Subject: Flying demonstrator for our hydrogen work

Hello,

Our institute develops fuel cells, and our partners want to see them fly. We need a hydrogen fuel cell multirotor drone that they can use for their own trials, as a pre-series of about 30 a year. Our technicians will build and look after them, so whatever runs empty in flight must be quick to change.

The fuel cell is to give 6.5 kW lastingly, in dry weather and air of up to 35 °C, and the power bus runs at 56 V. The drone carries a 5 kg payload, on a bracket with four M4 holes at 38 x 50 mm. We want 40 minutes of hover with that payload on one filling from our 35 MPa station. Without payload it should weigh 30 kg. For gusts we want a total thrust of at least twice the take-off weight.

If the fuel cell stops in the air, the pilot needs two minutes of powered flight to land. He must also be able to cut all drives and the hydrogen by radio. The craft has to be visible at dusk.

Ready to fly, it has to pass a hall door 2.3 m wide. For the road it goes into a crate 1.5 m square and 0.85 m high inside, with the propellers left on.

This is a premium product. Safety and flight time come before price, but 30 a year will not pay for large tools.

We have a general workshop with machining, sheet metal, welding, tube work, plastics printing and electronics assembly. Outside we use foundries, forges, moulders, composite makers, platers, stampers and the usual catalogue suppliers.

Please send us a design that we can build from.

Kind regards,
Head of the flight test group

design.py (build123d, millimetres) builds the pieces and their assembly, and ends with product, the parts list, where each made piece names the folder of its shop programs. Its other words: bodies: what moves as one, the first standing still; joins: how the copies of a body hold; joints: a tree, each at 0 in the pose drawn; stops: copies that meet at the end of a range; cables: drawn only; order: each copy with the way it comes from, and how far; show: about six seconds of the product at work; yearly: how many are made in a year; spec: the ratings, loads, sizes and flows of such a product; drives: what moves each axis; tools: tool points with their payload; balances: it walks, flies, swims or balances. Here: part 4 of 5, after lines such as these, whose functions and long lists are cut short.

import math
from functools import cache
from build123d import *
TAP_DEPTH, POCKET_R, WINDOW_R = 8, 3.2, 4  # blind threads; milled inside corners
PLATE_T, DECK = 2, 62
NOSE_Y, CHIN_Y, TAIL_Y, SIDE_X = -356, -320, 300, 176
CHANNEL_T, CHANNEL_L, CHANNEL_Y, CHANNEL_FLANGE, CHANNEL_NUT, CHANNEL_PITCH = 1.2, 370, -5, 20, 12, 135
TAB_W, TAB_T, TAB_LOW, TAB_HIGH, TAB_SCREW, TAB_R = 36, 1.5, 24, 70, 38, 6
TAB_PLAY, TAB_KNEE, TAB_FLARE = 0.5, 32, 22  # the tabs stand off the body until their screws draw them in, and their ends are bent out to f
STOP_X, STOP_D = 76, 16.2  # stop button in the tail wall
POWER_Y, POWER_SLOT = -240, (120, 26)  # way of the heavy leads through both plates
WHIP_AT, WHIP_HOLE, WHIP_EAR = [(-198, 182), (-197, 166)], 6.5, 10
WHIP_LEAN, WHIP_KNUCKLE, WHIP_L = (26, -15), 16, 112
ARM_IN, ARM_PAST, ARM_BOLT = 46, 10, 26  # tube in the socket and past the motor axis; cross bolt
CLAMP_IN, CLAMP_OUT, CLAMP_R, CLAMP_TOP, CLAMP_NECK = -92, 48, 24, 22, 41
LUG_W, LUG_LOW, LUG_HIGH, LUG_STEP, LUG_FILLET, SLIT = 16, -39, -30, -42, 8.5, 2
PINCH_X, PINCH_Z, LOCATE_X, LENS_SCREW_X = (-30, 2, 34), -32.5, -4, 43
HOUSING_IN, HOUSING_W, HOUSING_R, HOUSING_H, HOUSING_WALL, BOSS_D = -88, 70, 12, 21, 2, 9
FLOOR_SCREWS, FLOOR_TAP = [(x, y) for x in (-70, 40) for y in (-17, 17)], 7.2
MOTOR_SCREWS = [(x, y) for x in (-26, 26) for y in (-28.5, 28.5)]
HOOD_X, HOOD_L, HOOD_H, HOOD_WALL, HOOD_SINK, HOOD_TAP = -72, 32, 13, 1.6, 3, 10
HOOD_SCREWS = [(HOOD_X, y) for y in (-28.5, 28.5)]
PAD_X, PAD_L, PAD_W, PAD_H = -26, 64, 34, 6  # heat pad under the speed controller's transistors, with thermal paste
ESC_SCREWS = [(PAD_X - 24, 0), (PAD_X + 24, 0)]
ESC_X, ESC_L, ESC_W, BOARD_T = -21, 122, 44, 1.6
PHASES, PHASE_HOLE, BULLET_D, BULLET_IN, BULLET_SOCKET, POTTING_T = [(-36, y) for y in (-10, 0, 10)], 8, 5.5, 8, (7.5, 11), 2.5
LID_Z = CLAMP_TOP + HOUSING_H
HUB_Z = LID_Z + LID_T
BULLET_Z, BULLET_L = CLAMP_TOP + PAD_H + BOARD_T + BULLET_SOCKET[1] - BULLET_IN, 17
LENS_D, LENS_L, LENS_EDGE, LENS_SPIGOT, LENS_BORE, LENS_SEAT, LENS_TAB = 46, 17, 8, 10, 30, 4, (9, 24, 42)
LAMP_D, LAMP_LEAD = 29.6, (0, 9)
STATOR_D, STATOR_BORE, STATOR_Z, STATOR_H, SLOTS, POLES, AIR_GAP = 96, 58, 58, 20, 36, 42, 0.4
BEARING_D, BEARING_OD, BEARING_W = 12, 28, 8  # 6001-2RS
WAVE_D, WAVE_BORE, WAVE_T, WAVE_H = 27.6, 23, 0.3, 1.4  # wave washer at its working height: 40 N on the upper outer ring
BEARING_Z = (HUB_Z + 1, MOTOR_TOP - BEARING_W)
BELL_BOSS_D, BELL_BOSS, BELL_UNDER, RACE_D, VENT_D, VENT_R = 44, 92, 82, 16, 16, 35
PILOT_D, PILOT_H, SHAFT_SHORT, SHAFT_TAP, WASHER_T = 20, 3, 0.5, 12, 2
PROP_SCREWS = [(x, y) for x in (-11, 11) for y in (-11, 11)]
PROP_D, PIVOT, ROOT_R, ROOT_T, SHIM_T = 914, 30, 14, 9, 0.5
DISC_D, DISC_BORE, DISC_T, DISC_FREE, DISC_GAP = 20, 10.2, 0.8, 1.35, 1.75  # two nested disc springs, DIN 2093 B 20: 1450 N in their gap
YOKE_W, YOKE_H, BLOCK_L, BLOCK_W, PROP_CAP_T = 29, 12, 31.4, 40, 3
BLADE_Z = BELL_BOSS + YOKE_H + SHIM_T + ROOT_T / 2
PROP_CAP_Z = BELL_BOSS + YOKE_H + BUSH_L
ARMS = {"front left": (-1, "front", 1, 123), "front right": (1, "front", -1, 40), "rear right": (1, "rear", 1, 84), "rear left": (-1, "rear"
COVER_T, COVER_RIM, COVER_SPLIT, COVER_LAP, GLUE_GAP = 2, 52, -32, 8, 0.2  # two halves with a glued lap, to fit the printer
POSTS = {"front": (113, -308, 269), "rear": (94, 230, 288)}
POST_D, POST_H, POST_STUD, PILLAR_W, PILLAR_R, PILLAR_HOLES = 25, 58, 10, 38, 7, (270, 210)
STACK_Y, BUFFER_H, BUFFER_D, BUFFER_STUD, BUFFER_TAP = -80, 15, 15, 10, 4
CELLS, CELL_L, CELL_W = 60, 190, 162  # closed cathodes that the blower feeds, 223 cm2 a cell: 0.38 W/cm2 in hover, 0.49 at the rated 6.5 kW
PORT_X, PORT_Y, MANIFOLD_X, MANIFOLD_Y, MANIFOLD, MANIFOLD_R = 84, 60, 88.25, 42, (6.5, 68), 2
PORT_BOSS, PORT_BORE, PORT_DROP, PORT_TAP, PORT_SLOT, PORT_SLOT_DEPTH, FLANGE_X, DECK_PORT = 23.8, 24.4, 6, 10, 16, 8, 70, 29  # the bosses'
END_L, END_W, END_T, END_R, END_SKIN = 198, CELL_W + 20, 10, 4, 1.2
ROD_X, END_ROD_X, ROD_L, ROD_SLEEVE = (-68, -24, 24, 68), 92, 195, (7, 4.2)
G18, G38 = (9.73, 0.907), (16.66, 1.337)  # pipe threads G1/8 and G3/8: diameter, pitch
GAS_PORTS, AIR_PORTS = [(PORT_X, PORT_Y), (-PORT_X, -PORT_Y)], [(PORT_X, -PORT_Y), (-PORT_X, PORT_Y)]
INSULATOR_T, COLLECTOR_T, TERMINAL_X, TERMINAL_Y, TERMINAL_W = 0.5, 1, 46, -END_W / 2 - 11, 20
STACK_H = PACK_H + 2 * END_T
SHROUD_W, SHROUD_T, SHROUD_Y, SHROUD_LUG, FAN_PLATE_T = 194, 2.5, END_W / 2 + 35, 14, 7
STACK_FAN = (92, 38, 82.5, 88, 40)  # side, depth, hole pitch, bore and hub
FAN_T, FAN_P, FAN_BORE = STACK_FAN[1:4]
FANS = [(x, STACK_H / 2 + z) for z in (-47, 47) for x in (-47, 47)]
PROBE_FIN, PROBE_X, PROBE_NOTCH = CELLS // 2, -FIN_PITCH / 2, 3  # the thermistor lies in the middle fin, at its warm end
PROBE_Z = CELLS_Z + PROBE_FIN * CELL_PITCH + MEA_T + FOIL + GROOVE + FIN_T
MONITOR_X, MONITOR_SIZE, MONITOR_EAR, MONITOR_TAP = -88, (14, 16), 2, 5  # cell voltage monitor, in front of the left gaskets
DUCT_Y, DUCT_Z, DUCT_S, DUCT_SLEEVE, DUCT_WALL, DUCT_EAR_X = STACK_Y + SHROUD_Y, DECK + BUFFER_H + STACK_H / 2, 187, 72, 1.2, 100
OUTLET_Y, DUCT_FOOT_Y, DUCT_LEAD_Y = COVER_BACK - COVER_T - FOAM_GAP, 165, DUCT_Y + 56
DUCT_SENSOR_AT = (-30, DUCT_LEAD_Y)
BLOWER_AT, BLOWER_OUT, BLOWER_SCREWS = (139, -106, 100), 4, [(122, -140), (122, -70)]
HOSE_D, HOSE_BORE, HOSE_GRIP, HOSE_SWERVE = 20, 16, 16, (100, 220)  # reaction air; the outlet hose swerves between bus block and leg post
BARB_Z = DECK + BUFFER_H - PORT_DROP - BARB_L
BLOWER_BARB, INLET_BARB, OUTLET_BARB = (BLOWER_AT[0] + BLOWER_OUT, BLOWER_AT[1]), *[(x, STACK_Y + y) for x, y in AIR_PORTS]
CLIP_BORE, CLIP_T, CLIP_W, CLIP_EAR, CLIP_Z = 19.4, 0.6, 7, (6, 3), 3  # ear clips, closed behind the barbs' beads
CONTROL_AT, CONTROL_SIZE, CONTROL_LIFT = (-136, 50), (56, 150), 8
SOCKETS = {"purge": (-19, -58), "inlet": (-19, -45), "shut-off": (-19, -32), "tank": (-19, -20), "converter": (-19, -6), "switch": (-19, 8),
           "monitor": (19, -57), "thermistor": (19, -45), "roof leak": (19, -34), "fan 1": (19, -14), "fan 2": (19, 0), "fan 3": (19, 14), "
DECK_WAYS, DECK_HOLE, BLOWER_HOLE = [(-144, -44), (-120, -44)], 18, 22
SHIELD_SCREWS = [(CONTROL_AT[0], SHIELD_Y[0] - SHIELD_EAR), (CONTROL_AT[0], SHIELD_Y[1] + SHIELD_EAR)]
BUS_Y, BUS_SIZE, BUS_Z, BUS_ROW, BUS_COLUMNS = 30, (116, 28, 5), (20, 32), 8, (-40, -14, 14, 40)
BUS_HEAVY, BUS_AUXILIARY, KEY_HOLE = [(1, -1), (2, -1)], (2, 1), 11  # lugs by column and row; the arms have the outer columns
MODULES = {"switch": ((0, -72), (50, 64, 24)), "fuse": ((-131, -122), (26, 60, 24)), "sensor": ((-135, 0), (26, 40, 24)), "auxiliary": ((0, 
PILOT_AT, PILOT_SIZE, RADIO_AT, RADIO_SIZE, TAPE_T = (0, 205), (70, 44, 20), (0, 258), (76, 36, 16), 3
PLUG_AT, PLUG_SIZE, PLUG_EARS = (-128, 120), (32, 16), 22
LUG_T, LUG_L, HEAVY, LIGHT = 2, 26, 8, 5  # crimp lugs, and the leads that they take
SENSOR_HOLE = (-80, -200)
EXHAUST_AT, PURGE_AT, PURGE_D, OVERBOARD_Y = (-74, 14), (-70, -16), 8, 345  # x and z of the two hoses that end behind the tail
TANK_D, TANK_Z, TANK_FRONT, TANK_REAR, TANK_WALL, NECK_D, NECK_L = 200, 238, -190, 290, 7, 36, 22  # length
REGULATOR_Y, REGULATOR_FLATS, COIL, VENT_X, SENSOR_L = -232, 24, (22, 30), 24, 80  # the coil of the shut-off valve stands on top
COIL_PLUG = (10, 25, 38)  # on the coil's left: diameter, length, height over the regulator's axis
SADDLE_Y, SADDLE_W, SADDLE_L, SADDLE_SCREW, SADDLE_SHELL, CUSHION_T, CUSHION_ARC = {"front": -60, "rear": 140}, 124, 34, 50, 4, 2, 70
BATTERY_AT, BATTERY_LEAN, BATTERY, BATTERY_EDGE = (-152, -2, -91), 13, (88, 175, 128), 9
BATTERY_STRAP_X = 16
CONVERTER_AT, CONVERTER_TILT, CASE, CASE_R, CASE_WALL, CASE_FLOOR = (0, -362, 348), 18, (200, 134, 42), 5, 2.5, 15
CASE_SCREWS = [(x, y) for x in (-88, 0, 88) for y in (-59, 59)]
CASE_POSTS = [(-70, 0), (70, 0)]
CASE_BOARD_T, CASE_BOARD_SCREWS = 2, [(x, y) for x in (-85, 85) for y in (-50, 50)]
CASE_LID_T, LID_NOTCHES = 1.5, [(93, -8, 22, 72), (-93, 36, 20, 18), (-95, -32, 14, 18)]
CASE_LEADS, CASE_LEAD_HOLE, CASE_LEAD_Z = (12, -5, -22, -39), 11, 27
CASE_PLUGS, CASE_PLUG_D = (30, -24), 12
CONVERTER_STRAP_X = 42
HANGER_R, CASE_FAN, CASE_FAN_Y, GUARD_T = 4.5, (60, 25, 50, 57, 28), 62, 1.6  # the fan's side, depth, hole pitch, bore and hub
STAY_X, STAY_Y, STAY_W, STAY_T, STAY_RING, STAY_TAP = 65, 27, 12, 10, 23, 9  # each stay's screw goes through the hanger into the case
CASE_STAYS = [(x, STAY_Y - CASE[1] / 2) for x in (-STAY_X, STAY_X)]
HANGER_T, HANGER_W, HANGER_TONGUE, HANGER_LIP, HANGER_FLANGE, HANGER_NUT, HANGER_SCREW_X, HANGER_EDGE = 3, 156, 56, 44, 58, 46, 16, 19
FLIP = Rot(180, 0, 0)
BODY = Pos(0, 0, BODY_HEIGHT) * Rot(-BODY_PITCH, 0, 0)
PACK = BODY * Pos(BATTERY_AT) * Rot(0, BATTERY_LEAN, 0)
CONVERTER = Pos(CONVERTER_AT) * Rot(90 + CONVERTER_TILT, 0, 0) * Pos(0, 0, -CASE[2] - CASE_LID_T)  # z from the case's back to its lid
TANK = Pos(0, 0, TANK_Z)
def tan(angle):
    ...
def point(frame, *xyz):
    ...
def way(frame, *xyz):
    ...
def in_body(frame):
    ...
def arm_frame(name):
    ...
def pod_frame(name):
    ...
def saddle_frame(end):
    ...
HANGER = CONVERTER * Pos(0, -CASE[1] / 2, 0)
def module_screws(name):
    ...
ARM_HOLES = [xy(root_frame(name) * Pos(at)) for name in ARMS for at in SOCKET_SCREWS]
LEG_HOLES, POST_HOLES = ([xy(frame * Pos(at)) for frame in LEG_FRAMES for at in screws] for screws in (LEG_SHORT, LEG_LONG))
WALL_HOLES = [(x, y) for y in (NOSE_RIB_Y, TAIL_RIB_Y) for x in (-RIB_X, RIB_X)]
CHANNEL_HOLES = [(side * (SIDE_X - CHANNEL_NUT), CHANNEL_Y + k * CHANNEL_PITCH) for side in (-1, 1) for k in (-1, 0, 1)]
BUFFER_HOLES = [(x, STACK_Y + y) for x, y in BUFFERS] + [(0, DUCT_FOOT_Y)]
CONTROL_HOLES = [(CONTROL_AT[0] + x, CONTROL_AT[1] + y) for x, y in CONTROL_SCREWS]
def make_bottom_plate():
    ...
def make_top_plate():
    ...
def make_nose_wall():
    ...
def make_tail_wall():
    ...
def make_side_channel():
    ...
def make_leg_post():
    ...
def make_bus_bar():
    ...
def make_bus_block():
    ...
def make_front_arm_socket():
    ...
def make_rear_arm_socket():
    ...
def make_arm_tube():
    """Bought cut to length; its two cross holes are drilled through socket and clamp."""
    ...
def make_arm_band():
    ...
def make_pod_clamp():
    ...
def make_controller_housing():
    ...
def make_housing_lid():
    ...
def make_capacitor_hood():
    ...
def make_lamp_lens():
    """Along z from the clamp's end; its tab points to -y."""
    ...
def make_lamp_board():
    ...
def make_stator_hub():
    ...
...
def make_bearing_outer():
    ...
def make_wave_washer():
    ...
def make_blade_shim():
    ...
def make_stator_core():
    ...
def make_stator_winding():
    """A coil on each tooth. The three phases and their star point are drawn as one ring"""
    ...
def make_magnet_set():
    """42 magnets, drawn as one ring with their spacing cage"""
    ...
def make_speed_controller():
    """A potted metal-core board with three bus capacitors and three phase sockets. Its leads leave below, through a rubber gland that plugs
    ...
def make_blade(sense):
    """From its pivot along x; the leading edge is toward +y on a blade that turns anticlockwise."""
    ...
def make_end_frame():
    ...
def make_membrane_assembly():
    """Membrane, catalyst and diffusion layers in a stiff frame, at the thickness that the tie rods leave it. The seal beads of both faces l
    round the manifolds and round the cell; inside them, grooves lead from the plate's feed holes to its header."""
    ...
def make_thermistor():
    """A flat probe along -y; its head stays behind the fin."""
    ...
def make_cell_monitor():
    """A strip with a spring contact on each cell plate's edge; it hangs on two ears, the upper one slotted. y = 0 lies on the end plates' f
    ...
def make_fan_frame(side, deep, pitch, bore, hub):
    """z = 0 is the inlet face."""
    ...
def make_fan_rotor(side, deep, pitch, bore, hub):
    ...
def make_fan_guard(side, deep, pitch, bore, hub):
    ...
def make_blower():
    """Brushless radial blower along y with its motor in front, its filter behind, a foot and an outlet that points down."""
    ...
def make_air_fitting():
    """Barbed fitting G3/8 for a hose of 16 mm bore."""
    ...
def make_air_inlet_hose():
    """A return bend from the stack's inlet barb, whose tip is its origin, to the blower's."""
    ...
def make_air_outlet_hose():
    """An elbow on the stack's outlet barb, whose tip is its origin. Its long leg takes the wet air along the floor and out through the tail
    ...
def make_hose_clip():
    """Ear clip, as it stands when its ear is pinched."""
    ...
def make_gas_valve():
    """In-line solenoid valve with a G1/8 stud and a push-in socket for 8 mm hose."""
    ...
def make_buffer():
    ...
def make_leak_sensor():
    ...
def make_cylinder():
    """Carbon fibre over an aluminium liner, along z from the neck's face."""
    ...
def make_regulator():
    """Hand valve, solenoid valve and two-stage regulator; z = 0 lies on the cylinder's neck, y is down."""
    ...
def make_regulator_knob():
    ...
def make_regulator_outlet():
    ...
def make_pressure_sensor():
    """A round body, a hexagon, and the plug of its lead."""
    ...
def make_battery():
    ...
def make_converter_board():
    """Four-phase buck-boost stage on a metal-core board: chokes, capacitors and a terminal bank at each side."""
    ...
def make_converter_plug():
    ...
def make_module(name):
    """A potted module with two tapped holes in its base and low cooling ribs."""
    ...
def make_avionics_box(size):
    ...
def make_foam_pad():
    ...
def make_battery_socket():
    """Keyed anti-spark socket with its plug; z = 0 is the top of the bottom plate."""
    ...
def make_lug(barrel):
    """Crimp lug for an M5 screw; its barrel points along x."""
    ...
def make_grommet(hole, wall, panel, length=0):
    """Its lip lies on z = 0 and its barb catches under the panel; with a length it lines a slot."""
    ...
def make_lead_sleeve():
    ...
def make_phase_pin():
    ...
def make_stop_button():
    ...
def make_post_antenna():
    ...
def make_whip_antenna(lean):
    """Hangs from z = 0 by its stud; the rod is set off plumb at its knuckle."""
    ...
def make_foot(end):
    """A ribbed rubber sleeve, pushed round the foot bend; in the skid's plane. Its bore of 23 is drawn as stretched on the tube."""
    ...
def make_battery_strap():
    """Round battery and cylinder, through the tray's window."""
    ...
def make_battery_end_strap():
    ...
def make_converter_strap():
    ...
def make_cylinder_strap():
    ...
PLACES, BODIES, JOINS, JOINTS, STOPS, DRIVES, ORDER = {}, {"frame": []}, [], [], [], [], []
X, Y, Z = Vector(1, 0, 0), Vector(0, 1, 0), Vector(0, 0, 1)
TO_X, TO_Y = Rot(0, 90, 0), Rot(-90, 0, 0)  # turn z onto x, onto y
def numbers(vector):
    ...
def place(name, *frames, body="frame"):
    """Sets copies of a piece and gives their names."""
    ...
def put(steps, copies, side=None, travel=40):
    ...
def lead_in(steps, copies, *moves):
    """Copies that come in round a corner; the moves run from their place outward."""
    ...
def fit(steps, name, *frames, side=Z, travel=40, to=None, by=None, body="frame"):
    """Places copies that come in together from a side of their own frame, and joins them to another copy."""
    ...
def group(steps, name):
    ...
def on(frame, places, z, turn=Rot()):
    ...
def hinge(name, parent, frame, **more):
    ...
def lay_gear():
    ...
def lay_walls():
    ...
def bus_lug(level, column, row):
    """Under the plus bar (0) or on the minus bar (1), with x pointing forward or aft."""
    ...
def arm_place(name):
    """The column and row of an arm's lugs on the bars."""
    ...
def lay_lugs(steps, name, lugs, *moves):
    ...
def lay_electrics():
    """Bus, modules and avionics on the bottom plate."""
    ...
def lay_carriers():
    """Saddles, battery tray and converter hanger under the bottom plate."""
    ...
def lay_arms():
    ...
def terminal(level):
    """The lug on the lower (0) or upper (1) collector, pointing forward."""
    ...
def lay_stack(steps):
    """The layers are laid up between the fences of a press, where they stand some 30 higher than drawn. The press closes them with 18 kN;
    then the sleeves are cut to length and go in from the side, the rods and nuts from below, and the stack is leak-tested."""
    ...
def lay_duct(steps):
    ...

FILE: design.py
def lay_air_hose(steps, name, barbs, side):
    """A hose with a clip for each barb that it is pushed on."""
    parts, places = group(steps, name), list(barbs.values())
    hose = fit(parts, name, BODY * Pos(*places[0], BARB_Z))
    fit(parts, "Hose clip", *on(BODY, places, BARB_Z + CLIP_Z), travel=HOSE_GRIP, to=hose, by="clamp")
    put(steps, ["@" + name], way(BODY, side), 50)
    JOINS.extend([hose, barb, "press"] for barb in barbs)

def lay_deck():
    """The top plate with the fuel cell system. The outlet hose lies ready in the bay; it is pushed on and clipped while the deck is held above it."""
    lay_air_hose(ORDER, "Air outlet hose", {"Air fitting-2": OUTLET_BARB}, -Y)
    deck = group(ORDER, "deck")
    plate = fit(deck, "Top plate", BODY * Pos(0, 0, DECK - PLATE_T))
    fit(deck, "Standoff M3", *on(BODY, CONTROL_HOLES, DECK - PLATE_T), side=-Z, to=plate, by="press")
    fit(deck, "Clinch nut M4", *on(BODY, SHIELD_SCREWS, DECK - PLATE_T, FLIP), travel=10, to=plate, by="press")
    fit(deck, "Grommet", *on(BODY, DECK_WAYS, DECK), travel=10, to=plate, by="snap")
    fit(deck, "Slot grommet", BODY * Pos(0, POWER_Y, DECK), travel=10, to=plate, by="snap")
    lay_stack(group(deck, "stack"))
    put(deck, ["@stack"], way(BODY, Z), 50)
    lay_duct(group(deck, "duct"))
    put(deck, ["@duct"], way(BODY, Y), 50)
    fit(deck, "Button screw M4x8", *[BODY * Pos(x, DUCT_Y + SHROUD_T, DUCT_Z) * TO_Y for x in (-DUCT_EAR_X, DUCT_EAR_X)])
    fit(deck, "Blower", BODY * Pos(BLOWER_AT))
    fit(deck, "Button screw M4x8", *on(BODY, BLOWER_SCREWS, DECK - PLATE_T, FLIP))
    fit(deck, "Washer M4", *on(BODY, BUFFER_HOLES, DECK - PLATE_T, FLIP))
    fit(deck, "Button screw M4x6", *on(BODY, BUFFER_HOLES, DECK - PLATE_T - WASHERS[4][2], FLIP))
    lay_air_hose(deck, "Air inlet hose", {"Air fitting-1": INLET_BARB, "Blower-1": BLOWER_BARB}, -Z)
    put(ORDER, ["@deck"], way(BODY, Z), 50)
    fit(ORDER, "Button screw M4x8", *on(BODY, ARM_HOLES + WALL_HOLES, DECK))
    fit(ORDER, "Button screw M4x6", *on(BODY, CHANNEL_HOLES, DECK))
    fit(ORDER, "Cap screw M4x70", *on(BODY, POST_HOLES, DECK), travel=75)
    fit(ORDER, "Fuel cell controller", BODY * Pos(*CONTROL_AT, DECK + CONTROL_LIFT))
    fit(ORDER, "Button screw M3x6", *on(BODY, CONTROL_HOLES, DECK + CONTROL_LIFT + BOARD_T))
    fit(ORDER, "Controller hood", BODY * Pos(0, 0, DECK))
    fit(ORDER, "Button screw M4x8", *on(BODY, SHIELD_SCREWS, DECK + SHROUD_T))


def lay_motor(steps, rotor, pod, spun):
    """The phase pins are soldered to the stator's leads and drawn into their sleeves as it goes on; they plug into the speed controller when the motor is set down.
    The finished rotor is balanced to G 2.5 with epoxy putty inside its rim."""
    hub = fit(steps, "Stator hub", pod)
    for at in PHASES:
        sleeve = fit(steps, "Lead sleeve", pod * Pos(*at, LID_Z), side=-Z, travel=10, to=hub, by="press")
        fit(steps, "Phase pin", pod * Pos(*at, BULLET_Z), travel=25, to=sleeve, by="press")
    for z, side in zip(BEARING_Z, (-Z, Z)):
        if side == Z:
            fit(steps, "Bearing sleeve", pod * Pos(0, 0, BEARING_Z[0] + BEARING_W), body=rotor)
            fit(steps, "Wave washer", pod * Pos(0, 0, z - WAVE_H))
        outer, inner = place("Bearing outer ring", pod * Pos(0, 0, z)), place("Bearing inner ring", pod * Pos(0, 0, z), body=rotor)
        put(steps, outer + inner, way(pod, side), 20)
        if side == -Z:
            JOINS.append([outer[0], hub, "glue"])
    core = put(steps, place("Stator core", pod) + place("Stator winding", pod), way(pod, Z))
    JOINS.append([core, hub, "glue"])
    parts = group(steps, rotor)
    ring = fit(parts, "Rotor ring", spun, body=rotor)
    magnets = fit(parts, "Magnet set", spun, to=ring, by="glue", body=rotor)
    bell = fit(parts, "Rotor bell", spun, to=ring, by="glue", body=rotor)
    fit(parts, "Motor shaft", spun, travel=60, to=bell, by="press", body=rotor)
    put(steps, ["@" + rotor], way(pod, Z), 60)
    washer = spun * Pos(0, 0, BEARING_Z[0] - WASHER_T)
    fit(steps, "Thrust washer", washer, side=-Z, body=rotor)
    fit(steps, "Button screw M5x10", washer * FLIP, body=rotor)  # carries the thrust
    hinge(rotor, "frame", pod * Pos(0, 0, STATOR_Z))
    DRIVES.append({"joint": rotor, "by": [core, magnets], "rated": 6, "peak": 13, "speed": 3700 * 6})


def lay_pod(name, tube):
    """Lid, hood and motor are set on silicone sealant. The speed controller's leads are drawn through the arm as the pod slides on, and then screwed to the bars."""
    steps, pod, rotor = group(ORDER, f"{name} pod"), pod_frame(name), f"{name} rotor"
    clamp = fit(steps, "Pod clamp", pod)
    fit(steps, "Controller housing", pod * Pos(0, 0, CLAMP_TOP))
    fit(steps, "Button screw M4x8", *on(pod, FLOOR_SCREWS, CLAMP_TOP + HOUSING_WALL))
    fit(steps, "Speed controller", pod * Pos(0, 0, CLAMP_TOP + PAD_H))
    fit(steps, "Button screw M3x6", *on(pod, ESC_SCREWS, CLAMP_TOP + PAD_H + BOARD_T))
    fit(steps, "Housing lid", pod * Pos(0, 0, LID_Z))
    fit(steps, "Capacitor hood", pod * Pos(0, 0, HUB_Z))
    fit(steps, "Cap screw M4x20", *on(pod, HOOD_SCREWS, HUB_Z + HOOD_H - HOOD_SINK))
    lay_motor(group(steps, f"{name} motor"), rotor, pod, pod * Rot(0, 0, ARMS[name][3]))
    put(steps, [f"@{name} motor"], way(pod, Z))
    fit(steps, "Cap screw M4x30", *on(pod, MOTOR_SCREWS, CLAMP_TOP, FLIP))
    lamp, frame = group(steps, f"{name} lamp"), pod * Pos(CLAMP_OUT, 0, 0) * Location(Plane.YZ)
    lens = fit(lamp, "Lamp lens", frame)
    fit(lamp, "Lamp board", frame * Pos(0, 0, LENS_SEAT - BOARD_T), side=-Z, to=lens, by="glue")  # neutral-cure silicone, all round its rim
    put(steps, [f"@{name} lamp"], way(pod, X))
    put(ORDER, [f"@{name} pod"], way(pod, X), ARM_PAST - CLAMP_IN + 5)
    for s in (-1, 1):
        fit(ORDER, "Button screw M3x8", pod * Pos(LENS_SCREW_X, s * CLAMP_R, 0) * Rot(-90 * s, 0, 0))
        fit(ORDER, "Button screw M4x6", pod * Pos(LOCATE_X, s * CLAMP_R, 0) * Rot(-90 * s, 0, 0))
    fit(ORDER, "Cap screw M4x16", *[pod * Pos(x, -LUG_W / 2, PINCH_Z) * Rot(90, 0, 0) for x in PINCH_X])
    JOINS.append([clamp, tube, "clamp"])
    for lug in (bus_lug(level, *arm_place(name)) for level in (0, 1)):
        lay_lugs(ORDER, "Light lug", [lug], way(lug, X) * 20, way(BODY, Z) * 70)


def lay_propeller(name):
    rotor, (_, _, sense, angle) = f"{name} rotor", ARMS[name]
    spun = pod_frame(name) * Rot(0, 0, angle)
    hub = fit(ORDER, "Propeller hub", spun * Pos(0, 0, BELL_BOSS), body=rotor)
    pivots = [spun * Rot(0, 0, turn) * Pos(PIVOT, 0, BLADE_Z) for turn in (0, 180)]
    for k, pivot in enumerate(pivots, 1):
        fit(ORDER, "Pivot bush", pivot * Pos(0, 0, -ROOT_T / 2 - SHIM_T), body=rotor)
        shim = fit(ORDER, "Blade shim", pivot * Pos(0, 0, -ROOT_T / 2 - SHIM_T), body=rotor)
        blade = fit(ORDER, "Anticlockwise blade" if sense > 0 else "Clockwise blade", pivot, body=f"{name} blade {k}")
        fit(ORDER, "Blade shim", pivot * Pos(0, 0, ROOT_T / 2), body=rotor)
        for z in (0, DISC_T):
            fit(ORDER, "Pivot spring", pivot * Pos(0, 0, ROOT_T / 2 + SHIM_T + z), body=rotor)
        hinge(f"{name} blade {k}", rotor, pivot, range=[-90, 90], holds_by=[shim, blade])
        STOPS.extend({"joint": f"{name} blade {k}", "at": at, "between": [blade, hub]} for at in (-90, 90))
    fit(ORDER, "Propeller cap", spun * Pos(0, 0, PROP_CAP_Z), body=rotor)
    fit(ORDER, "Button screw M4x35", *on(spun, PROP_SCREWS, PROP_CAP_Z + PROP_CAP_T), body=rotor)
    fit(ORDER, "Button screw M6x25", *on(spun, [(-PIVOT, 0), (PIVOT, 0)], PROP_CAP_Z + PROP_CAP_T), body=rotor)


def tie(name, frame, *wrapped):
    copy = place(name, frame)
    ORDER.append({"put": copy, "in_place": "tied"})
    JOINS.extend([copy[0], other, "tie"] for other in wrapped)


REGULATOR = TANK * Pos(0, REGULATOR_Y, 0)


def lay_stores():
    """Cylinder, battery and converter."""
    steps, neck = group(ORDER, "cylinder"), TANK * Pos(0, TANK_FRONT - NECK_L, 0) * TO_Y
    tank = fit(steps, "Hydrogen cylinder", neck)
    stem = REGULATOR * Pos(-48, 0, 0) * TO_X
    unit = place("Regulator", neck) + place("Regulator knob", stem, body="shut-off valve")
    put(steps, unit, -Y, 25)
    hinge("shut-off valve", "frame", stem, range=[0, 360], holds_by=unit)  # open at 0; one turn shuts it
    fit(steps, "Regulator outlet", REGULATOR * Pos(36, 0, 0) * TO_X)
    fit(steps, "Pressure sensor", REGULATOR * Pos(0, 0, -16) * FLIP)
    put(ORDER, ["@cylinder"], -Z, 35)
    for end in SADDLE_Y:
        tie("Cylinder strap", saddle_frame(end), tank, f"{end.capitalize()} saddle-1")
    battery = fit(ORDER, "Battery", PACK, side=-X, travel=90)
    tie("Battery end strap", PACK * Pos(BATTERY_STRAP_X, 0, 0), battery, "Battery tray-1")
    tie("Battery strap", PACK, battery, "Battery tray-1")
    steps = group(ORDER, "converter")
    case = fit(steps, "Converter case", CONVERTER)
    fit(steps, "Converter board", CONVERTER * Pos(0, 0, CASE_FLOOR))  # on thermal paste
    fit(steps, "Button screw M3x6", *on(CONVERTER, CASE_BOARD_SCREWS, CASE_FLOOR + CASE_BOARD_T))
    fit(steps, "Converter plug", *on(CONVERTER, [(-CASE[0] / 2, y) for y in CASE_PLUGS], CASE_LEAD_Z, Rot(0, -90, 0)), to=case, by="glue")
    fit(steps, "Small grommet", *on(CONVERTER, [(CASE[0] / 2, y) for y in CASE_LEADS], CASE_LEAD_Z, TO_X), travel=10, to=case, by="snap")
    fit(steps, "Converter lid", CONVERTER * Pos(0, 0, CASE[2]))
    fit(steps, "Button screw M3x8", *on(CONVERTER, CASE_SCREWS + CASE_POSTS, CASE[2] + CASE_LID_T))
    put(ORDER, ["@converter"], way(CONVERTER, Z), 50)
    for s, at in zip((-1, 1), CASE_STAYS):
        lead_in(ORDER, place("Button screw M4x20", *on(CONVERTER, [at], -HANGER_T - STAY_T, FLIP)), way(CONVERTER, -Z) * 40, X * s * 200)
    for s in (-1, 1):
        tie("Converter strap", CONVERTER * Pos(s * CONVERTER_STRAP_X, 0, 0), case, "Converter hanger-1")


def lay_cover():
    steps = group(ORDER, "cover")
    front = fit(steps, "Front cover", BODY)
    rear = fit(steps, "Rear cover", BODY, side=Y + Z * 0.15, to=front, by="glue")
    faces = [(0, NOSE_Y, -Y, front), (0, TAIL_Y, Y, rear), (-SIDE_X, CHANNEL_Y, -X, rear), (SIDE_X, CHANNEL_Y, X, rear)]
    tabs = [BODY * Location(Plane((x, y, TAB_SCREW), Z.cross(out), out)) * Pos(0, 0, TAB_PLAY) for x, y, out, _ in faces]
    for tab, face in zip(tabs, faces):
        fit(steps, "Cover tab", tab, side=-Z, travel=10, to=face[3], by="glue")
    posts = [BODY * Pos(s * x, y, seat) for x, y, seat in POSTS.values() for s in (-1, 1)]
    fit(steps, "Post antenna", *posts)
    fit(steps, "Washer M10", *[at * Pos(0, 0, -COVER_T) * FLIP for at in posts], travel=12)
    fit(steps, "Antenna nut", *[at * Pos(0, 0, -COVER_T - WASHERS[10][2]) * FLIP for at in posts], travel=12)
    put(ORDER, ["@cover"], way(BODY, Z), 260)
    for tab, length in zip(tabs, (8, 8, 6, 6)):
        fit(ORDER, f"Button screw M4x{length}", tab * Pos(0, 0, TAB_T))


fit(ORDER, "Bottom plate", BODY)
lay_electrics()
lay_arms()
lay_walls()
lay_gear()
lay_carriers()
for number, arm in enumerate(ARMS, 1):
    lay_pod(arm, f"Arm tube-{number}")
lay_deck()
lay_stores()
lay_cover()
for arm in ARMS:
    lay_propeller(arm)


# ---------------------------------------------------------------- leads and hoses
RED, BLACK, GREY, BLUE = "red rubber", "black rubber", "grey plastic", "blue plastic"


def lead(d, finish, *corners, frame=BODY):
    """A lead or hose through corner points (tuples lie in the frame), bent round each at a little over three diameters."""
    corners = [c if isinstance(c, Vector) else point(frame, *c) for c in corners]
    runs = [(b - a).normalized() for a, b in zip(corners, corners[1:])]
    through = [(corners[0], runs[0])]
    for corner, before, after in zip(corners[1:], runs, runs[1:]):
        back = max(3.02 * d * tan(before.get_angle(after) / 2), d)
        through += [(corner - before * back, before), (corner + after * back, after)]
    through.append((corners[-1], runs[-1]))
    return {"d": d, "finish": finish, "through": [["frame", [round(v, 2) for v in at], numbers(heading)] for at, heading in through]}


def in_lug(frame, d, out=13):
    return point(frame, out, 0, d / 2 + 1)


def arm_leads(name):
    """Plus, minus and CAN through the tube to the speed controller; the three phases from their pins to the winding; the lamp."""
    (column, row), side, arm, pod = arm_place(name), ARMS[name][0], arm_frame(name), pod_frame(name)
    inner = side * row * 6  # across the tube, toward the body's centre line

    def through_tube(y, z, rise):
        return [point(arm, -112, y + inner / 2, z / 2 + 2 + 6 * row), point(arm, -72, y, z), point(pod, rise, y, min(z, 6)), point(pod, rise, y, CLAMP_TOP)]

    leads = []
    for level, (finish, y, z, rise) in enumerate(((RED, inner, -9, 31), (BLACK, -inner, 9, 27))):
        lug = bus_lug(level, column, row)
        leads.append(lead(LIGHT, finish, in_lug(lug, LIGHT), in_lug(lug, LIGHT, 44), *through_tube(y, z, rise)))
    top = PLATE_T + TAPE_T + PILOT_SIZE[2]
    start = [(side * 28, 190, top), (side * 28, 190, 55), (side * 30, -100, 55)] if row < 0 else [(side * 35, 190, 15), (side * 52, 190, 15), (side * 72, 172, 38)]
    leads.append(lead(3.5, GREY, *start, *through_tube(inner, 9, 21)[(row > 0):]))
    leads += [lead(LIGHT, BLACK, (x, y, BULLET_Z + BULLET_L), (x, y, STATOR_Z - 4), frame=pod) for x, y in PHASES]
    return leads + [lead(2, RED, (36, 0, CLAMP_TOP), (36, *LAMP_LEAD), (CLAMP_OUT + LENS_SEAT - BOARD_T, *LAMP_LEAD), frame=pod)]


def power_leads():
    """Stack to converter, converter and battery to the main switch and the bus."""
    def from_converter(k, reach, x):
        start = in_body(CONVERTER * Pos(CASE[0] / 2 - 4, CASE_LEADS[k], CASE_LEAD_Z)).position
        return [(start.X, start.Y, start.Z), (reach, start.Y, start.Z), (reach, POWER_Y, start.Z), (x, POWER_Y, start.Z)]

    def to_lug(lug):
        at = in_body(Pos(in_lug(lug, HEAVY))).position
        return [(at.X, POWER_Y, at.Z), in_lug(lug, HEAVY)]

    (_, switch_y), (switch_w, switch_l, _) = MODULES["switch"]
    (fuse_x, fuse_y), (fuse_w, fuse_l, _) = MODULES["fuse"]
    (sensor_x, sensor_y), (_, sensor_l, _) = MODULES["sensor"]
    minus, (px, py), pin = bus_lug(1, *BUS_HEAVY[0]), PLUG_AT, PLUG_SIZE[0] / 4
    leads = [lead(HEAVY, RED, *from_converter(0, 156, TERMINAL_X), *to_lug(terminal(0))),
             lead(HEAVY, BLACK, *from_converter(1, 162, BUS_COLUMNS[2]), *to_lug(bus_lug(1, *BUS_HEAVY[1]))),
             lead(HEAVY, RED, *from_converter(2, 152, BUS_COLUMNS[1]), (BUS_COLUMNS[1], POWER_Y, 14), (BUS_COLUMNS[1], switch_y - switch_l / 2, 14)),
             lead(HEAVY, RED, *from_converter(3, 156, -TERMINAL_X), *to_lug(terminal(1)))]
    for plus in (bus_lug(0, *at) for at in BUS_HEAVY):
        leads.append(lead(HEAVY, RED, in_lug(plus, HEAVY), in_lug(plus, HEAVY, BUS_Y - BUS_ROW - switch_y - switch_l / 2)))
    for d, finish, x, dx in ((HEAVY, RED, -18, -pin), (2.5, GREY, -10, 0), (HEAVY, BLACK, -2, pin)):
        leads.append(lead(d, finish, point(PACK, x, BATTERY[1] / 2, 4), point(PACK, x, py + 2, 4), (px + dx, py, -42), (px + dx, py, -22)))
    leads += [lead(HEAVY, RED, (px - pin, py, 12), (px - pin, py, 37), (sensor_x, 74, 37), (sensor_x, 36, 14), (sensor_x, sensor_y + sensor_l / 2, 14)),
              lead(HEAVY, RED, (sensor_x, sensor_y - sensor_l / 2, 14), (sensor_x, fuse_y + fuse_l / 2, 14)),
              lead(HEAVY, RED, (fuse_x + fuse_w / 2, -98, 9), (-switch_w / 2, -98, 9)),
              lead(HEAVY, BLACK, (px + pin, py, 12), (px + pin, py, 49), (-100, -62, 49), (BUS_COLUMNS[1], -62, 49), in_lug(minus, HEAVY, 48), in_lug(minus, HEAVY))]
    return leads + [lead(LIGHT, finish, in_lug(bus_lug(level, *BUS_AUXILIARY), LIGHT), in_lug(bus_lug(level, *BUS_AUXILIARY), LIGHT, 59)) for level, finish in enumerate((RED, BLACK))]


def control_leads():
    """To the fuel cell controller's sockets, all under its hood, and between the avionics."""
    def socket(name, high):
        x, y = CONTROL_AT[0] + SOCKETS[name][0], CONTROL_AT[1] + SOCKETS[name][1]
        return [(x, y, high), (x, y, DECK + CONTROL_LIFT + BOARD_T + 6)]

    def beside_duct(name, high):
        """Down between duct and hood, and in under its roof."""
        y = CONTROL_AT[1] + SOCKETS[name][1] - 9
        return [(-104, y, 140), (-104, y, high), *socket(name, high)]

    def from_bay(name, hole, dx, dy, low, high):
        x, y = DECK_WAYS[hole][0] + dx, DECK_WAYS[hole][1] + dy
        return [(x, y, low), (x, y, high), *socket(name, high)]

    def from_belly(dx, dy, x, low):
        """Up through the floor, and aft beside the fuse."""
        hx, hy = SENSOR_HOLE[0] + dx, SENSOR_HOLE[1] + dy
        return [(hx, hy, -30), (hx, hy, low), (x, -165, low), (x, -112, low + 22), (x, -80, low + 22)]

    def at_plug(k, *xyz):
        return point(CONVERTER * Pos(-CASE[0] / 2, CASE_PLUGS[k], CASE_LEAD_Z), *xyz)

    floor, leads = DECK + BUFFER_H, []
    for k, (x, z) in enumerate(FANS, 1):
        y, z, high = DUCT_LEAD_Y + math.copysign(3, x), floor + z, 108 - 3 * k
        out = [(-104, y, 190), *beside_duct(f"fan {k}", high)] if z > DUCT_Z else [(-104, y, high), *socket(f"fan {k}", high)]
        leads.append(lead(2.5, BLACK, (x, DUCT_Y + FAN_T, z), (x, y, z), (-104, y, z), *out))
    roof, ceiling, probe, (sx, sy) = floor + STACK_H + SHROUD_T + 3, DUCT_Z + DUCT_S / 2 - 3, floor + PROBE_Z + 0.5, DUCT_SENSOR_AT
    behind, way_out, face = STACK_Y + CELL_W / 2, floor + FANS[-1][1] + 4.5, STACK_Y - END_W / 2 - 4
    leads += [lead(2, GREY, (-62, DUCT_Y - 18, roof), (-101, DUCT_Y - 18, roof), (-101, DUCT_Y - 18, 180), *beside_duct("roof leak", 94)),
              lead(2, GREY, (sx - 12, sy, ceiling), (-70, sy, ceiling), (-70, sy, way_out), (-103, sy, way_out), (-101, 85, way_out), *beside_duct("duct leak", 92)),
              lead(2, GREY, (PROBE_X, behind + 7, probe), (PROBE_X, behind + 19, probe), (-104, behind + 19, probe), (-104, behind + 19, 158), *beside_duct("thermistor", 94)),
              lead(2.5, GREY, (MONITOR_X - MONITOR_SIZE[0] / 2, face, 104), (-104, face, 104), (-104, -26, 90), *socket("monitor", 90)),
              lead(2, GREY, (133, -146, 117), (133, -146, 142), (124, -10, 142), (106, 70, 70), (-98, 104, 70), (-98, 104, 92), *socket("blower", 92)),
              lead(4, RED, (24, 135, 44), (24, 135, 70), (112, 100, 70), (137, -10, 142), (141, -132, 142), (141, -132, 118)),
              lead(5, RED, (-24, 135, 44), (-24, 135, 70), (-98, 128, 70), (-126, 122, 96), *socket("supply", 96)),
              lead(2.5, GREY, (-12, 205, 25), (-12, 205, 76), (-101, 150, 76), (-102, 128, 106), (-130, 116, 106), *socket("link", 106)),
              lead(2, BLUE, (-PORT_X - 10, STACK_Y - PORT_Y, 50), (-104, STACK_Y - PORT_Y, 50), (-104, -84, 50), (-148, -84, 50), *from_bay("purge", 0, -4, 0, 50, 88)),
              lead(2, BLUE, (PORT_X - 10, STACK_Y + PORT_Y, 50), (62, STACK_Y + PORT_Y, 50), (40, -80, 50), (-144, -80, 50), *from_bay("inlet", 0, -1, -4.5, 50, 92)),
              lead(2.5, GREY, (-12, -76, 26), (-12, -76, 50), (-140, -76, 50), *from_bay("switch", 0, 4.5, 0, 50, 108)),
              lead(2.5, GREY, (PLUG_AT[0], PLUG_AT[1] - 4, 12), (PLUG_AT[0], PLUG_AT[1] - 4, 22), (-152, 60, 28), (-148, -10, 44), *from_bay("battery", 0, 0.5, 4.5, 44, 112)),
              lead(2, BLUE, *[point(REGULATOR, *p) for p in ((-COIL[0] / 2 - COIL_PLUG[1], 0, COIL_PLUG[2]), (-50, 0, COIL_PLUG[2]), (-76, 34, 70))], *from_belly(0, 3.5, -106, 8), *from_bay("shut-off", 1, -3.5, 2, 30, 96)),
              lead(3, BLACK, *[point(REGULATOR, *p) for p in ((0, 0, -16 - SENSOR_L), (0, 0, -108), (-24, 0, -114), (-46, 0, -80), (-62, 8, 0))], *from_belly(3.5, 0, -106, 13), *from_bay("tank", 1, 3.5, 2, 35, 100)),
              lead(2.5, GREY, at_plug(0, -14, 4, 0), at_plug(0, -32, 4, 0), (-150, -290, -44), (-140, -220, -30), *from_belly(0, -3.5, -112, 13), *from_bay("converter", 1, 0, -4, 35, 104)),
              lead(2, GREY, at_plug(0, -14, -4, 0), at_plug(0, -32, -4, 0), (-150, -290, -52), (-136, -226, -36), *from_belly(-3.5, 0, -112, 8), (-132, -60, 28), (-134, -8, 34), (-134, -8, 26)),
              lead(2, BLACK, at_plug(1, -7, 0, -8), at_plug(1, -7, 0, -CASE_LEAD_Z - 12), point(HANGER, -CASE_FAN[0] / 2, CASE_FAN_Y, -HANGER_T - 12)),
              lead(3, RED, (0, 147, 14), (0, PILOT_AT[1] - PILOT_SIZE[1] / 2, 14)),
              *[lead(2, finish, (x, PILOT_AT[1] + PILOT_SIZE[1] / 2, 14), (x, RADIO_AT[1] - RADIO_SIZE[1] / 2, 14)) for x, finish in ((-6, RED), (0, BLACK), (6, GREY))],
              lead(3, GREY, (STOP_X, TAIL_Y - 26, 31), (STOP_X, 252, 31), (48, 225, 55), (5, 160, 55), (5, -52, 55), (5, -52, 26)),
              lead(2, GREY, (RADIO_SIZE[0] / 2, 262, 12), (50, 262, 12), (48, 228, 48), (-3, 156, 49), (-3, -52, 49), (-3, -52, 26))]
    top = PLATE_T + TAPE_T + RADIO_SIZE[2]
    for s in (-1, 1):  # the antenna leads hang slack, so that the cover can be lifted and their plugs drawn
        (x, y, seat), (xr, yr, seat_r) = POSTS["front"], POSTS["rear"]
        leads += [lead(2.5, BLACK, (s * x, y, seat - 10), (s * x, y, 205), (s * 107, -270, 205), (s * 106, 40, 205), (s * 106, 100, 150), (s * 96, 200, 130), (s * 90, 215, 84), (s * 30, 244, 76), (s * 30, 244, top)),
                  lead(2.5, BLACK, (s * xr, yr, seat_r - 10), (s * xr, yr, 250), (s * 100, 72, 240), (s * 100, 72, 190), (s * 92, 232, 160), (s * 92, 232, 92), (s * 18, 252, 88), (s * 18, 252, top))]
    for k, (x, y) in enumerate(WHIP_AT):
        high, lane = 18 + 7 * k, -92 - 4 * k
        leads.append(lead(2, BLACK, (x, y, 8), (x, y, high), (-188, 186, high), (-170, 186, high), (-140, 148, 8 + 4 * k), (lane, 165, 8 + 4 * k), (lane, 205, 27), (-68, 232 + 10 * k, 28), (-54, 248 + 10 * k, 12), (-RADIO_SIZE[0] / 2, 248 + 10 * k, 12)))
    return leads

def hoses():
    """Hydrogen from the regulator to the inlet valve; the relief vent; purge gas under the floor, which goes out behind the tail."""
    (ix, iy), (ox, oy) = [(x, STACK_Y + y) for x, y in GAS_PORTS]
    valve, (px, pz) = DECK + BUFFER_H - PORT_DROP - 34, PURGE_AT
    loop = [point(REGULATOR, *p) for p in ((50, 0, 0), (84, 0, 0), (122, 0, -20), (146, 2, -56), (128, 10, -92), (92, 40, -76), (80, 120, -76), (110, 150, -30), (112, 140, 50))]
    return [lead(8, BLACK, *loop, (ix, iy, -24), (ix, iy, valve)),
            lead(8, GREY, (VENT_X, 0, 18), (VENT_X, 0, 44), (76, 10, 44), (76, 10, -34), frame=REGULATOR),
            lead(PURGE_D, BLACK, (ox, oy, valve), (ox, oy, -24), (px, -90, pz), (px, OVERBOARD_Y, pz))]


def copies(name, piece):
    return [at * piece for at in PLACES[name]]


if __name__ == "__main__":
    assembly = Compound(children=[
        *copies("Bottom plate", make_bottom_plate()),  # Bottom plate
        *copies("Clinch nut M4", make_clinch_nut()),  # Clinch nut M4
        *copies("Grommet", make_grommet(DECK_HOLE, 2, PLATE_T)),  # Grommet
        *copies("Slot grommet", make_grommet(POWER_SLOT[1], 2, PLATE_T, POWER_SLOT[0])),  # Slot grommet
        *copies("Bus block", make_bus_block()),  # Bus block
        *copies("Insert M4", make_insert()),  # Insert M4
        *copies("Bus bar", make_bus_bar()),  # Bus bar
        *copies("Light lug", make_lug(LIGHT)),  # Light lug
        *copies("Heavy lug", make_lug(HEAVY)),  # Heavy lug
        *copies("Washer M5", make_washer(5)),  # Washer M5
        *copies("Main switch", make_module("switch")),  # Main switch
        *copies("Battery fuse", make_module("fuse")),  # Battery fuse
        *copies("Current sensor", make_module("sensor")),  # Current sensor
        *copies("Auxiliary converter", make_module("auxiliary")),  # Auxiliary converter
        *copies("Battery socket", make_battery_socket()),  # Battery socket
        *copies("Foam pad", make_foam_pad()),  # Foam pad
        *copies("Flight controller", make_avionics_box(PILOT_SIZE)),  # Flight controller
        *copies("Radio and satellite receiver", make_avionics_box(RADIO_SIZE)),  # Radio and satellite receiver
        *copies("Front arm socket", make_front_arm_socket()),  # Front arm socket
        *copies("Arm tube", make_arm_tube()),  # Arm tube
        *copies("Arm band", make_arm_band()),  # Arm band
        *copies("Rear arm socket", make_rear_arm_socket()),  # Rear arm socket
        *copies("Nose wall", make_nose_wall()),  # Nose wall
        *copies("Tail wall", make_tail_wall()),  # Tail wall
        *copies("Stop button", make_stop_button()),  # Stop button
        *copies("Stop button nut", make_panel_nut(16, 19, 4)),  # Stop button nut
        *copies("Side channel", make_side_channel()),  # Side channel
        *copies("Outer whip antenna", make_whip_antenna(WHIP_LEAN[0])),  # Outer whip antenna
        *copies("Inner whip antenna", make_whip_antenna(WHIP_LEAN[1])),  # Inner whip antenna
        *copies("Whip nut", make_panel_nut(6, 10, 3.2)),  # Whip nut
        *copies("Cross bar", make_cross_bar()),  # Cross bar
        *copies("Hanger stay", make_hanger_stay()),  # Hanger stay
        *copies("Leg tee", make_leg_tee()),  # Leg tee
        *copies("Left skid", make_left_skid()),  # Left skid
        *copies("Front foot", make_foot("front")),  # Front foot
        *copies("Rear foot", make_foot("rear")),  # Rear foot
        *copies("Front leg socket", make_front_leg_socket()),  # Front leg socket
        *copies("Rear leg socket", make_rear_leg_socket()),  # Rear leg socket
        *copies("Right skid", make_right_skid()),  # Right skid
        *copies("Leg post", make_leg_post()),  # Leg post
        *copies("Front saddle", make_front_saddle()),  # Front saddle
        *copies("Saddle cushion", make_saddle_cushion()),  # Saddle cushion
        *copies("Rear saddle", make_rear_saddle()),  # Rear saddle
        *copies("Battery tray", make_battery_tray()),  # Battery tray
        *copies("Battery pad", make_battery_pad()),  # Battery pad
        *copies("Converter hanger", make_converter_hanger()),  # Converter hanger
        *copies("Converter fan frame", make_fan_frame(*CASE_FAN)),  # Converter fan frame
        *copies("Converter fan rotor", make_fan_rotor(*CASE_FAN)),  # Converter fan rotor
        *copies("Fan guard", make_fan_guard(*CASE_FAN)),  # Fan guard
        *copies("Top plate", make_top_plate()),  # Top plate
        *copies("Standoff M3", make_standoff()),  # Standoff M3
        *copies("Lower end plate", make_lower_end_plate()),  # Lower end plate
        *copies("Stack insulator", make_stack_insulator()),  # Stack insulator
        *copies("Port block", make_port_block()),  # Port block
        *copies("Manifold cap", make_manifold_cap()),  # Manifold cap
        *copies("Tie rod", make_tie_rod()),  # Tie rod
        *copies("Rod sleeve", make_rod_sleeve()),  # Rod sleeve
        *copies("Current collector", make_current_collector()),  # Current collector
        *copies("End frame", make_end_frame()),  # End frame
        *copies("Cell plate", make_cell_plate()),  # Cell plate
        *copies("Manifold gasket", make_manifold_gasket()),  # Manifold gasket
        *copies("Cooling fin", make_cooling_fin()),  # Cooling fin
        *copies("Membrane assembly", make_membrane_assembly()),  # Membrane assembly
        *copies("Upper end plate", make_upper_end_plate()),  # Upper end plate
        *copies("Cell monitor", make_cell_monitor()),  # Cell monitor
        *copies("Shoulder screw", make_shoulder_screw()),  # Shoulder screw
        *copies("Air fitting", make_air_fitting()),  # Air fitting
        *copies("Inlet valve", make_gas_valve()),  # Inlet valve
        *copies("Purge valve", make_gas_valve()),  # Purge valve
        *copies("Stack buffer", make_buffer()),  # Stack buffer
        *copies("Fan shroud", make_fan_shroud()),  # Fan shroud
        *copies("Leak sensor", make_leak_sensor()),  # Leak sensor
        *copies("Thermistor", make_thermistor()),  # Thermistor
        *copies("Fan frame", make_fan_frame(*STACK_FAN)),  # Fan frame
        *copies("Fan rotor", make_fan_rotor(*STACK_FAN)),  # Fan rotor
        *copies("Exhaust duct", make_exhaust_duct()),  # Exhaust duct
        *copies("Duct gasket", make_duct_gasket()),  # Duct gasket
        *copies("Blower", make_blower()),  # Blower
        *copies("Air inlet hose", make_air_inlet_hose()),  # Air inlet hose
        *copies("Air outlet hose", make_air_outlet_hose()),  # Air outlet hose
        *copies("Hose clip", make_hose_clip()),  # Hose clip
        *copies("Washer M4", make_washer(4)),  # Washer M4
        *copies("Fuel cell controller", make_fuel_cell_controller()),  # Fuel cell controller
        *copies("Controller hood", make_controller_hood()),  # Controller hood
        *copies("Pod clamp", make_pod_clamp()),  # Pod clamp
        *copies("Controller housing", make_controller_housing()),  # Controller housing
        *copies("Speed controller", make_speed_controller()),  # Speed controller
        *copies("Housing lid", make_housing_lid()),  # Housing lid
        *copies("Capacitor hood", make_capacitor_hood()),  # Capacitor hood
        *copies("Stator hub", make_stator_hub()),  # Stator hub
        *copies("Lead sleeve", make_lead_sleeve()),  # Lead sleeve
        *copies("Phase pin", make_phase_pin()),  # Phase pin
        *copies("Wave washer", make_wave_washer()),  # Wave washer
        *copies("Bearing outer ring", make_bearing_outer()),  # Bearing outer ring
        *copies("Bearing inner ring", make_bearing_inner()),  # Bearing inner ring
        *copies("Bearing sleeve", make_bearing_sleeve()),  # Bearing sleeve
        *copies("Stator core", make_stator_core()),  # Stator core
        *copies("Stator winding", make_stator_winding()),  # Stator winding
        *copies("Rotor ring", make_rotor_ring()),  # Rotor ring
        *copies("Magnet set", make_magnet_set()),  # Magnet set
        *copies("Rotor bell", make_rotor_bell()),  # Rotor bell
        *copies("Motor shaft", make_motor_shaft()),  # Motor shaft
        *copies("Thrust washer", make_thrust_washer()),  # Thrust washer
        *copies("Lamp lens", make_lamp_lens()),  # Lamp lens
        *copies("Lamp board", make_lamp_board()),  # Lamp board
        *copies("Hydrogen cylinder", make_cylinder()),  # Hydrogen cylinder
        *copies("Regulator", make_regulator()),  # Regulator
        *copies("Regulator knob", make_regulator_knob()),  # Regulator knob
        *copies("Regulator outlet", make_regulator_outlet()),  # Regulator outlet
        *copies("Pressure sensor", make_pressure_sensor()),  # Pressure sensor
        *copies("Cylinder strap", make_cylinder_strap()),  # Cylinder strap
        *copies("Battery", make_battery()),  # Battery
        *copies("Battery strap", make_battery_strap()),  # Battery strap
        *copies("Battery end strap", make_battery_end_strap()),  # Battery end strap
        *copies("Converter case", make_converter_case()),  # Converter case
        *copies("Converter board", make_converter_board()),  # Converter board
        *copies("Converter plug", make_converter_plug()),  # Converter plug
        *copies("Small grommet", make_grommet(CASE_LEAD_HOLE, 1.45, CASE_WALL)),  # Small grommet
        *copies("Converter lid", make_converter_lid()),  # Converter lid
        *copies("Converter strap", make_converter_strap()),  # Converter strap
        *copies("Front cover", make_front_cover()),  # Front cover
        *copies("Rear cover", make_rear_cover()),  # Rear cover
        *copies("Cover tab", make_cover_tab()),  # Cover tab
        *copies("Post antenna", make_post_antenna()),  # Post antenna
        *copies("Washer M10", make_washer(10)),  # Washer M10
        *copies("Antenna nut", make_panel_nut(POST_STUD, 16, 5)),  # Antenna nut
        *copies("Propeller hub", make_propeller_hub()),  # Propeller hub
        *copies("Pivot bush", make_pivot_bush()),  # Pivot bush
        *copies("Blade shim", make_blade_shim()),  # Blade shim
        *copies("Anticlockwise blade", make_blade(1)),  # Anticlockwise blade
        *copies("Pivot spring", make_pivot_spring()),  # Pivot spring
        *copies("Propeller cap", make_propeller_cap()),  # Propeller cap
        *copies("Clockwise blade", make_blade(-1)),  # Clockwise blade
        *copies("Button screw M3x6", make_button_screw(3, 6)),  # Button screw M3x6
        *copies("Button screw M3x8", make_button_screw(3, 8)),  # Button screw M3x8
        *copies("Button screw M4x20", make_button_screw(4, 20)),  # Button screw M4x20
        *copies("Button screw M4x35", make_button_screw(4, 35)),  # Button screw M4x35
        *copies("Button screw M4x45", make_button_screw(4, 45)),  # Button screw M4x45
        *copies("Button screw M4x6", make_button_screw(4, 6)),  # Button screw M4x6
        *copies("Button screw M4x8", make_button_screw(4, 8)),  # Button screw M4x8
        *copies("Button screw M5x10", make_button_screw(5, 10)),  # Button screw M5x10
        *copies("Button screw M5x8", make_button_screw(5, 8)),  # Button screw M5x8
        *copies("Button screw M6x25", make_button_screw(6, 25)),  # Button screw M6x25
        *copies("Cap screw M4x16", make_cap_screw(4, 16)),  # Cap screw M4x16
        *copies("Cap screw M4x20", make_cap_screw(4, 20)),  # Cap screw M4x20
        *copies("Cap screw M4x30", make_cap_screw(4, 30)),  # Cap screw M4x30
        *copies("Cap screw M4x35", make_cap_screw(4, 35)),  # Cap screw M4x35
        *copies("Cap screw M4x40", make_cap_screw(4, 40)),  # Cap screw M4x40
        *copies("Cap screw M4x70", make_cap_screw(4, 70)),  # Cap screw M4x70
        *copies("Cap screw M5x45", make_cap_screw(5, 45)),  # Cap screw M5x45
        *copies("Cap screw M5x55", make_cap_screw(5, 55)),  # Cap screw M5x55
        *copies("Lock nut M4", make_lock_nut(4)),  # Lock nut M4
        *copies("Lock nut M5", make_lock_nut(5)),  # Lock nut M5
    ])


def made(material, finish, *names):
    return {name: {"folder": name.lower().replace(" ", "_"), "material": material, "finish": finish} for name in names}


def bought(name, material, finish, grams, **more):
    return {"bought": name, "material": material, "finish": finish, "grams": grams, **more}


def thread(male, d, pitch, x, y, z0, z1):
    return {"male": male, "d": d, "pitch": pitch, "from": [x, y, z0], "to": [x, y, z1]}


def module_threads(name):
    x, y = MODULES[name][0]
    return [thread(False, 4, 0.7, sx - x, sy - y, 0, TAP_DEPTH) for sx, sy in module_screws(name)]


ANODISED = "#17171a anodised"
STANDARD = {"Cap screw": "ISO4762", "Button screw": "ISO7380", "Lock nut": "ISO10511"}
STATOR = "wound outrunner motor stator 96 x 20, 36 slots, 100 rpm/V, 14 cells, 6 N m, varnished, 6 mm2 leads"
BEARING = "deep groove ball bearing 6001-2RS, 12 x 28 x 8, sealed both sides"
FAN = "axial fan 92 x 92 x 38, ribbed, 24 V 62 W, 312 m3/h, 1100 Pa, PWM"
SMALL_FAN = "axial fan 60 x 60 x 25, ribbed, IP68, 24 V 10 W, 90 m3/h, 400 Pa"
VALVE = "in-line solenoid valve for hydrogen, normally closed, G1/8 with captive O-ring, 24 V 3 W"
REDUCER = "hydrogen cylinder valve and regulator 35 MPa to 0.6 bar, M18 x 1.5 with O-ring: hand valve, normally closed solenoid 24 V 6 W with sealed 2-pole plug, excess-flow valve, thermal and pressure relief, fill port"
WEBBING = dict(material="nylon webbing", finish="black fabric", flexible=True)
PIECES = {
    **made("aluminium 7075-T6", ANODISED, "Bottom plate", "Top plate", "Propeller hub", "Propeller cap"),
    **made("aluminium 7075-T6", "aluminium", "Lower end plate", "Upper end plate"),
    **made("aluminium 6061-T6", ANODISED, "Front arm socket", "Rear arm socket", "Front leg socket", "Rear leg socket", "Cross bar", "Pod clamp", "Controller housing", "Housing lid", "Stator hub", "Rotor bell"),
    **made("aluminium 6063-T6", ANODISED, "Leg post"),
    **made("aluminium 6061-T6", "aluminium", "Converter case", "Bearing sleeve"),
    **made("aluminium 6061-T6", "#1f1f24 paint", "Left skid", "Right skid"),
    **made("aluminium 5052-H32", ANODISED, "Side channel", "Battery tray", "Converter hanger"),
    **made("aluminium 5052-H32", "#b9bdb4 paint", "Converter lid"),
    **made("aluminium 5052-H32", "#55555a paint", "Cover tab"),
    **made("aluminium 3003-H14", "nickel", "Cooling fin"),  # plated: the stack's current crosses each fin
    **made("titanium grade 2", "gold", "Cell plate"),  # pressed from foil with sputtered gold on both faces: 3 milliohm cm2 a contact, and no oxide grows
    **made("mild steel S235", "#1b1b1b paint", "Rotor ring"),
    **made("stainless steel 420", "steel", "Motor shaft"),
    **made("stainless steel 304", "steel", "Thrust washer"),
    **made("stainless steel 303", "steel", "Pivot bush"),
    **made("aluminium 6101-T6", "gold", "Current collector"),  # busbar alloy, gold over nickel
    **made("copper", "tin", "Bus bar"),
    **made("PA12", "#f1f1ea paint", "Front cover", "Rear cover"),
    **made("PA12", "black plastic", "Nose wall", "Tail wall", "Bus block", "Arm band", "Capacitor hood", "Leg tee", "Fan shroud", "Exhaust duct", "Controller hood", "Front saddle", "Rear saddle", "Hanger stay"),
    **made("PC", "clear", "Lamp lens"),  # UV-stabilised; it bears the heat of the lamp board
    **made("PP", "white plastic", "Rod sleeve"),
    **made("PET", "white plastic", "Stack insulator"),
    **made("acetal (POM)", "white plastic", "Port block", "Manifold cap"),
    **made("rubber EPDM", "black rubber", "Saddle cushion", "Battery pad", "Manifold gasket"),
    **made("foam", "grey foam", "Duct gasket"),
    **made("FR4", "green", "Fuel cell controller"),
    **made("FR4", "white", "Lamp board"),
    **{name: {"bought": name.replace(kind, code)} for name in PLACES for kind, code in STANDARD.items() if name.startswith(kind)},
    "Insert M4": {"bought": "INSERT M4x6"},
    "Clinch nut M4": {"bought": "CLINCH M4"},
    "Standoff M3": {"bought": "STANDOFF M3x10"},
    **{f"Washer M{d}": {"bought": f"ISO7089 M{d}"} for d in WASHERS},
    "Tie rod": {"bought": f"ROD M4x{ROD_L}"},
    "Shoulder screw": bought("shoulder screw 5 x 6, M4", "stainless steel", "steel", 3.3, threads=[thread(True, 4, 0.7, 0, 0, 0, -8)]),
    "Whip nut": {"bought": "ISO4035 M6"},
    "Antenna nut": {"bought": "ISO4035 M10x0.75"},
    "Bearing inner ring": bought(BEARING, "bearing steel", "steel", 7),
    "Bearing outer ring": bought(BEARING, "bearing steel", "steel", 14),
    "Wave washer": bought("wave spring washer for bearing 6001, 27.6 x 23 x 0.3, 40 N", "spring steel", "steel", 0.4, flexible=True),
    "Blade shim": bought("PTFE-faced steel thrust washer 10.2 x 26 x 0.5", "stainless steel", "dark grey paint", 1.5),
    "Arm tube": bought("roll-wrapped carbon fibre tube 40 x 37, 586 long, plies at 0, 45 and 90 degrees, 70 GPa, glass outer ply", "carbon fibre", "#17171a plastic", 165),
    "Pivot spring": bought("disc spring DIN 2093 B, 20 x 10.2 x 0.8, 748 N", "stainless spring steel", "steel", 1.5, flexible=True),
    "Stator core": bought(STATOR, "electrical steel", "steel", 400),
    "Stator winding": bought(STATOR, "copper", "copper", 190),
    "Magnet set": bought("outrunner motor rotor magnets N45SH, 42 poles in their cage, 100.8 x 20", "neodymium", "nickel", 78),
    "Speed controller": bought("potted field-oriented speed controller, 14 cells, 80 A, 150 A peak, CAN, 12 V lamp output, with 5.5 mm phase sockets and 1.2 m leads", "metal-core board in resin", "#1d3a28 plastic", 92),
    "Anticlockwise blade": bought("folding propeller blade 36 x 19 inch, anticlockwise", "carbon-filled nylon", "#d9d9d9 plastic", 100),
    "Clockwise blade": bought("folding propeller blade 36 x 19 inch, clockwise", "carbon-filled nylon", "#d9d9d9 plastic", 100),
    "Membrane assembly": bought("membrane electrode assembly 223 cm2, self-humidifying, for a closed cathode, in a frame with moulded seal beads", "ionomer and carbon paper", "dark grey plastic", 16.8),
    "End frame": bought("gas-tight graphite contact sheet with moulded seal beads", "graphite", "dark grey plastic", 21.5),
    "Cell monitor": bought("cell voltage monitor for 60 cells, spring contacts at 2.7 pitch, isolated CAN, 5 V", "plastic", "grey plastic", 50),
    "Fan frame": bought(FAN, "PBT", "black plastic", 150),
    "Fan rotor": bought(FAN, "PBT", "dark grey plastic", 100),
    "Converter fan frame": bought(SMALL_FAN, "PBT", "black plastic", 55),
    "Converter fan rotor": bought(SMALL_FAN, "PBT", "dark grey plastic", 35),
    "Fan guard": bought("wire finger guard for a 60 fan", "steel", "black paint", 9),
    "Blower": bought("brushless cathode blower 36 to 60 V 250 W with driver, filter and hose barb, 300 l/min at 150 mbar", "aluminium", "aluminium", 620,
                     threads=[thread(False, 4, 0.7, x - BLOWER_AT[0], y - BLOWER_AT[1], DECK - BLOWER_AT[2], DECK - BLOWER_AT[2] + 7) for x, y in BLOWER_SCREWS]),
    "Air fitting": bought("barbed fitting G3/8 with captive O-ring, for 16 mm hose", "brass", "nickel", 32, threads=[thread(True, *G38, 0, 0, 0, -8)]),
    "Air inlet hose": bought("moulded silicone hose bend, 180 degrees, 16 mm bore, legs cut to length", "silicone", "blue rubber", 18),
    "Air outlet hose": bought("moulded silicone hose elbow, 90 degrees, 16 mm bore, one long leg, cut to length", "silicone", "black rubber", 52),
    "Hose clip": bought("stepless ear hose clip, 17.8 to 21 mm", "stainless steel", "steel", 2.5),
    "Inlet valve": bought(VALVE, "stainless steel", "steel", 55, threads=[thread(True, *G18, 0, 0, 0, -6)]),
    "Purge valve": bought(VALVE, "stainless steel", "steel", 55, threads=[thread(True, *G18, 0, 0, 0, -6)]),
    "Stack buffer": bought("chloroprene vibration mount 15 x 15, M4 x 10 stud and M4 socket, 100 N", "rubber on steel", "black rubber", 7,
                           threads=[thread(True, 4, 0.7, 0, 0, 0, BUFFER_STUD), thread(False, 4, 0.7, 0, 0, -BUFFER_H, BUFFER_TAP - BUFFER_H)]),
    "Thermistor": bought("film thermistor 10 k, 1.6 x 0.6 x 25", "polyimide", "#b0702a plastic", 0.15),
    "Leak sensor": bought("hydrogen leak sensor 5 V", "plastic", "grey plastic", 8),
    "Hydrogen cylinder": bought("type III hydrogen cylinder 11 l, 35 MPa, 200 x 480", "carbon fibre on aluminium", "#202022 paint", 3900, threads=[thread(False, 18, 1.5, 0, 0, 0, 25)]),
    "Regulator": bought(REDUCER, "aluminium", "#2a44a8 paint", 275, threads=[thread(True, 18, 1.5, 0, 0, 0, 20), *[
        {"male": False, "d": G18[0], "pitch": G18[1], "from": [*a, REGULATOR_Y - TANK_FRONT + NECK_L], "to": [*b, REGULATOR_Y - TANK_FRONT + NECK_L]} for a, b in (((36, 0), (30, 0)), ((0, 16), (0, 10)))]]),
    "Regulator knob": bought(REDUCER, "aluminium", "#8c2418 paint", 25),
    "Regulator outlet": bought("quick coupling G1/8 with captive O-ring, for 8 mm hydrogen hose", "brass", "brass", 20, threads=[thread(True, *G18, 0, 0, 0, -6)]),
    "Pressure sensor": bought("pressure sensor 40 MPa, G1/8 with captive O-ring, 5 V, with sealed 3-pole plug", "stainless steel", "steel", 55, threads=[thread(True, *G18, 0, 0, 0, -6)]),
    "Battery": bought("lithium polymer pack 14 cells, 51.8 V 8 Ah, 50 C, with protection board, balancer, thermistor and CAN", "lithium cells in shrink wrap", "#2f6fd0 plastic", 2600),
    "Converter board": bought("potted fuel cell buck-boost converter 6.5 kW, 30 to 60 V in with a 200 A fuse, 56 V out, input and charge current limits set by CAN, reverse current blocked, 24 V fan output", "metal-core board", "#c9ccc4 paint", 1500),
    "Converter plug": bought("keyed signal plug, 6 poles", "plastic", "white plastic", 6),
    "Main switch": bought("solid-state main switch 75 V 500 A with precharge, two stop inputs and CAN", "potted aluminium", "aluminium", 170, threads=module_threads("switch")),
    "Battery fuse": bought("slow-blow fuse 300 A 70 V in a sealed holder", "plastic", "black plastic", 60, threads=module_threads("fuse")),
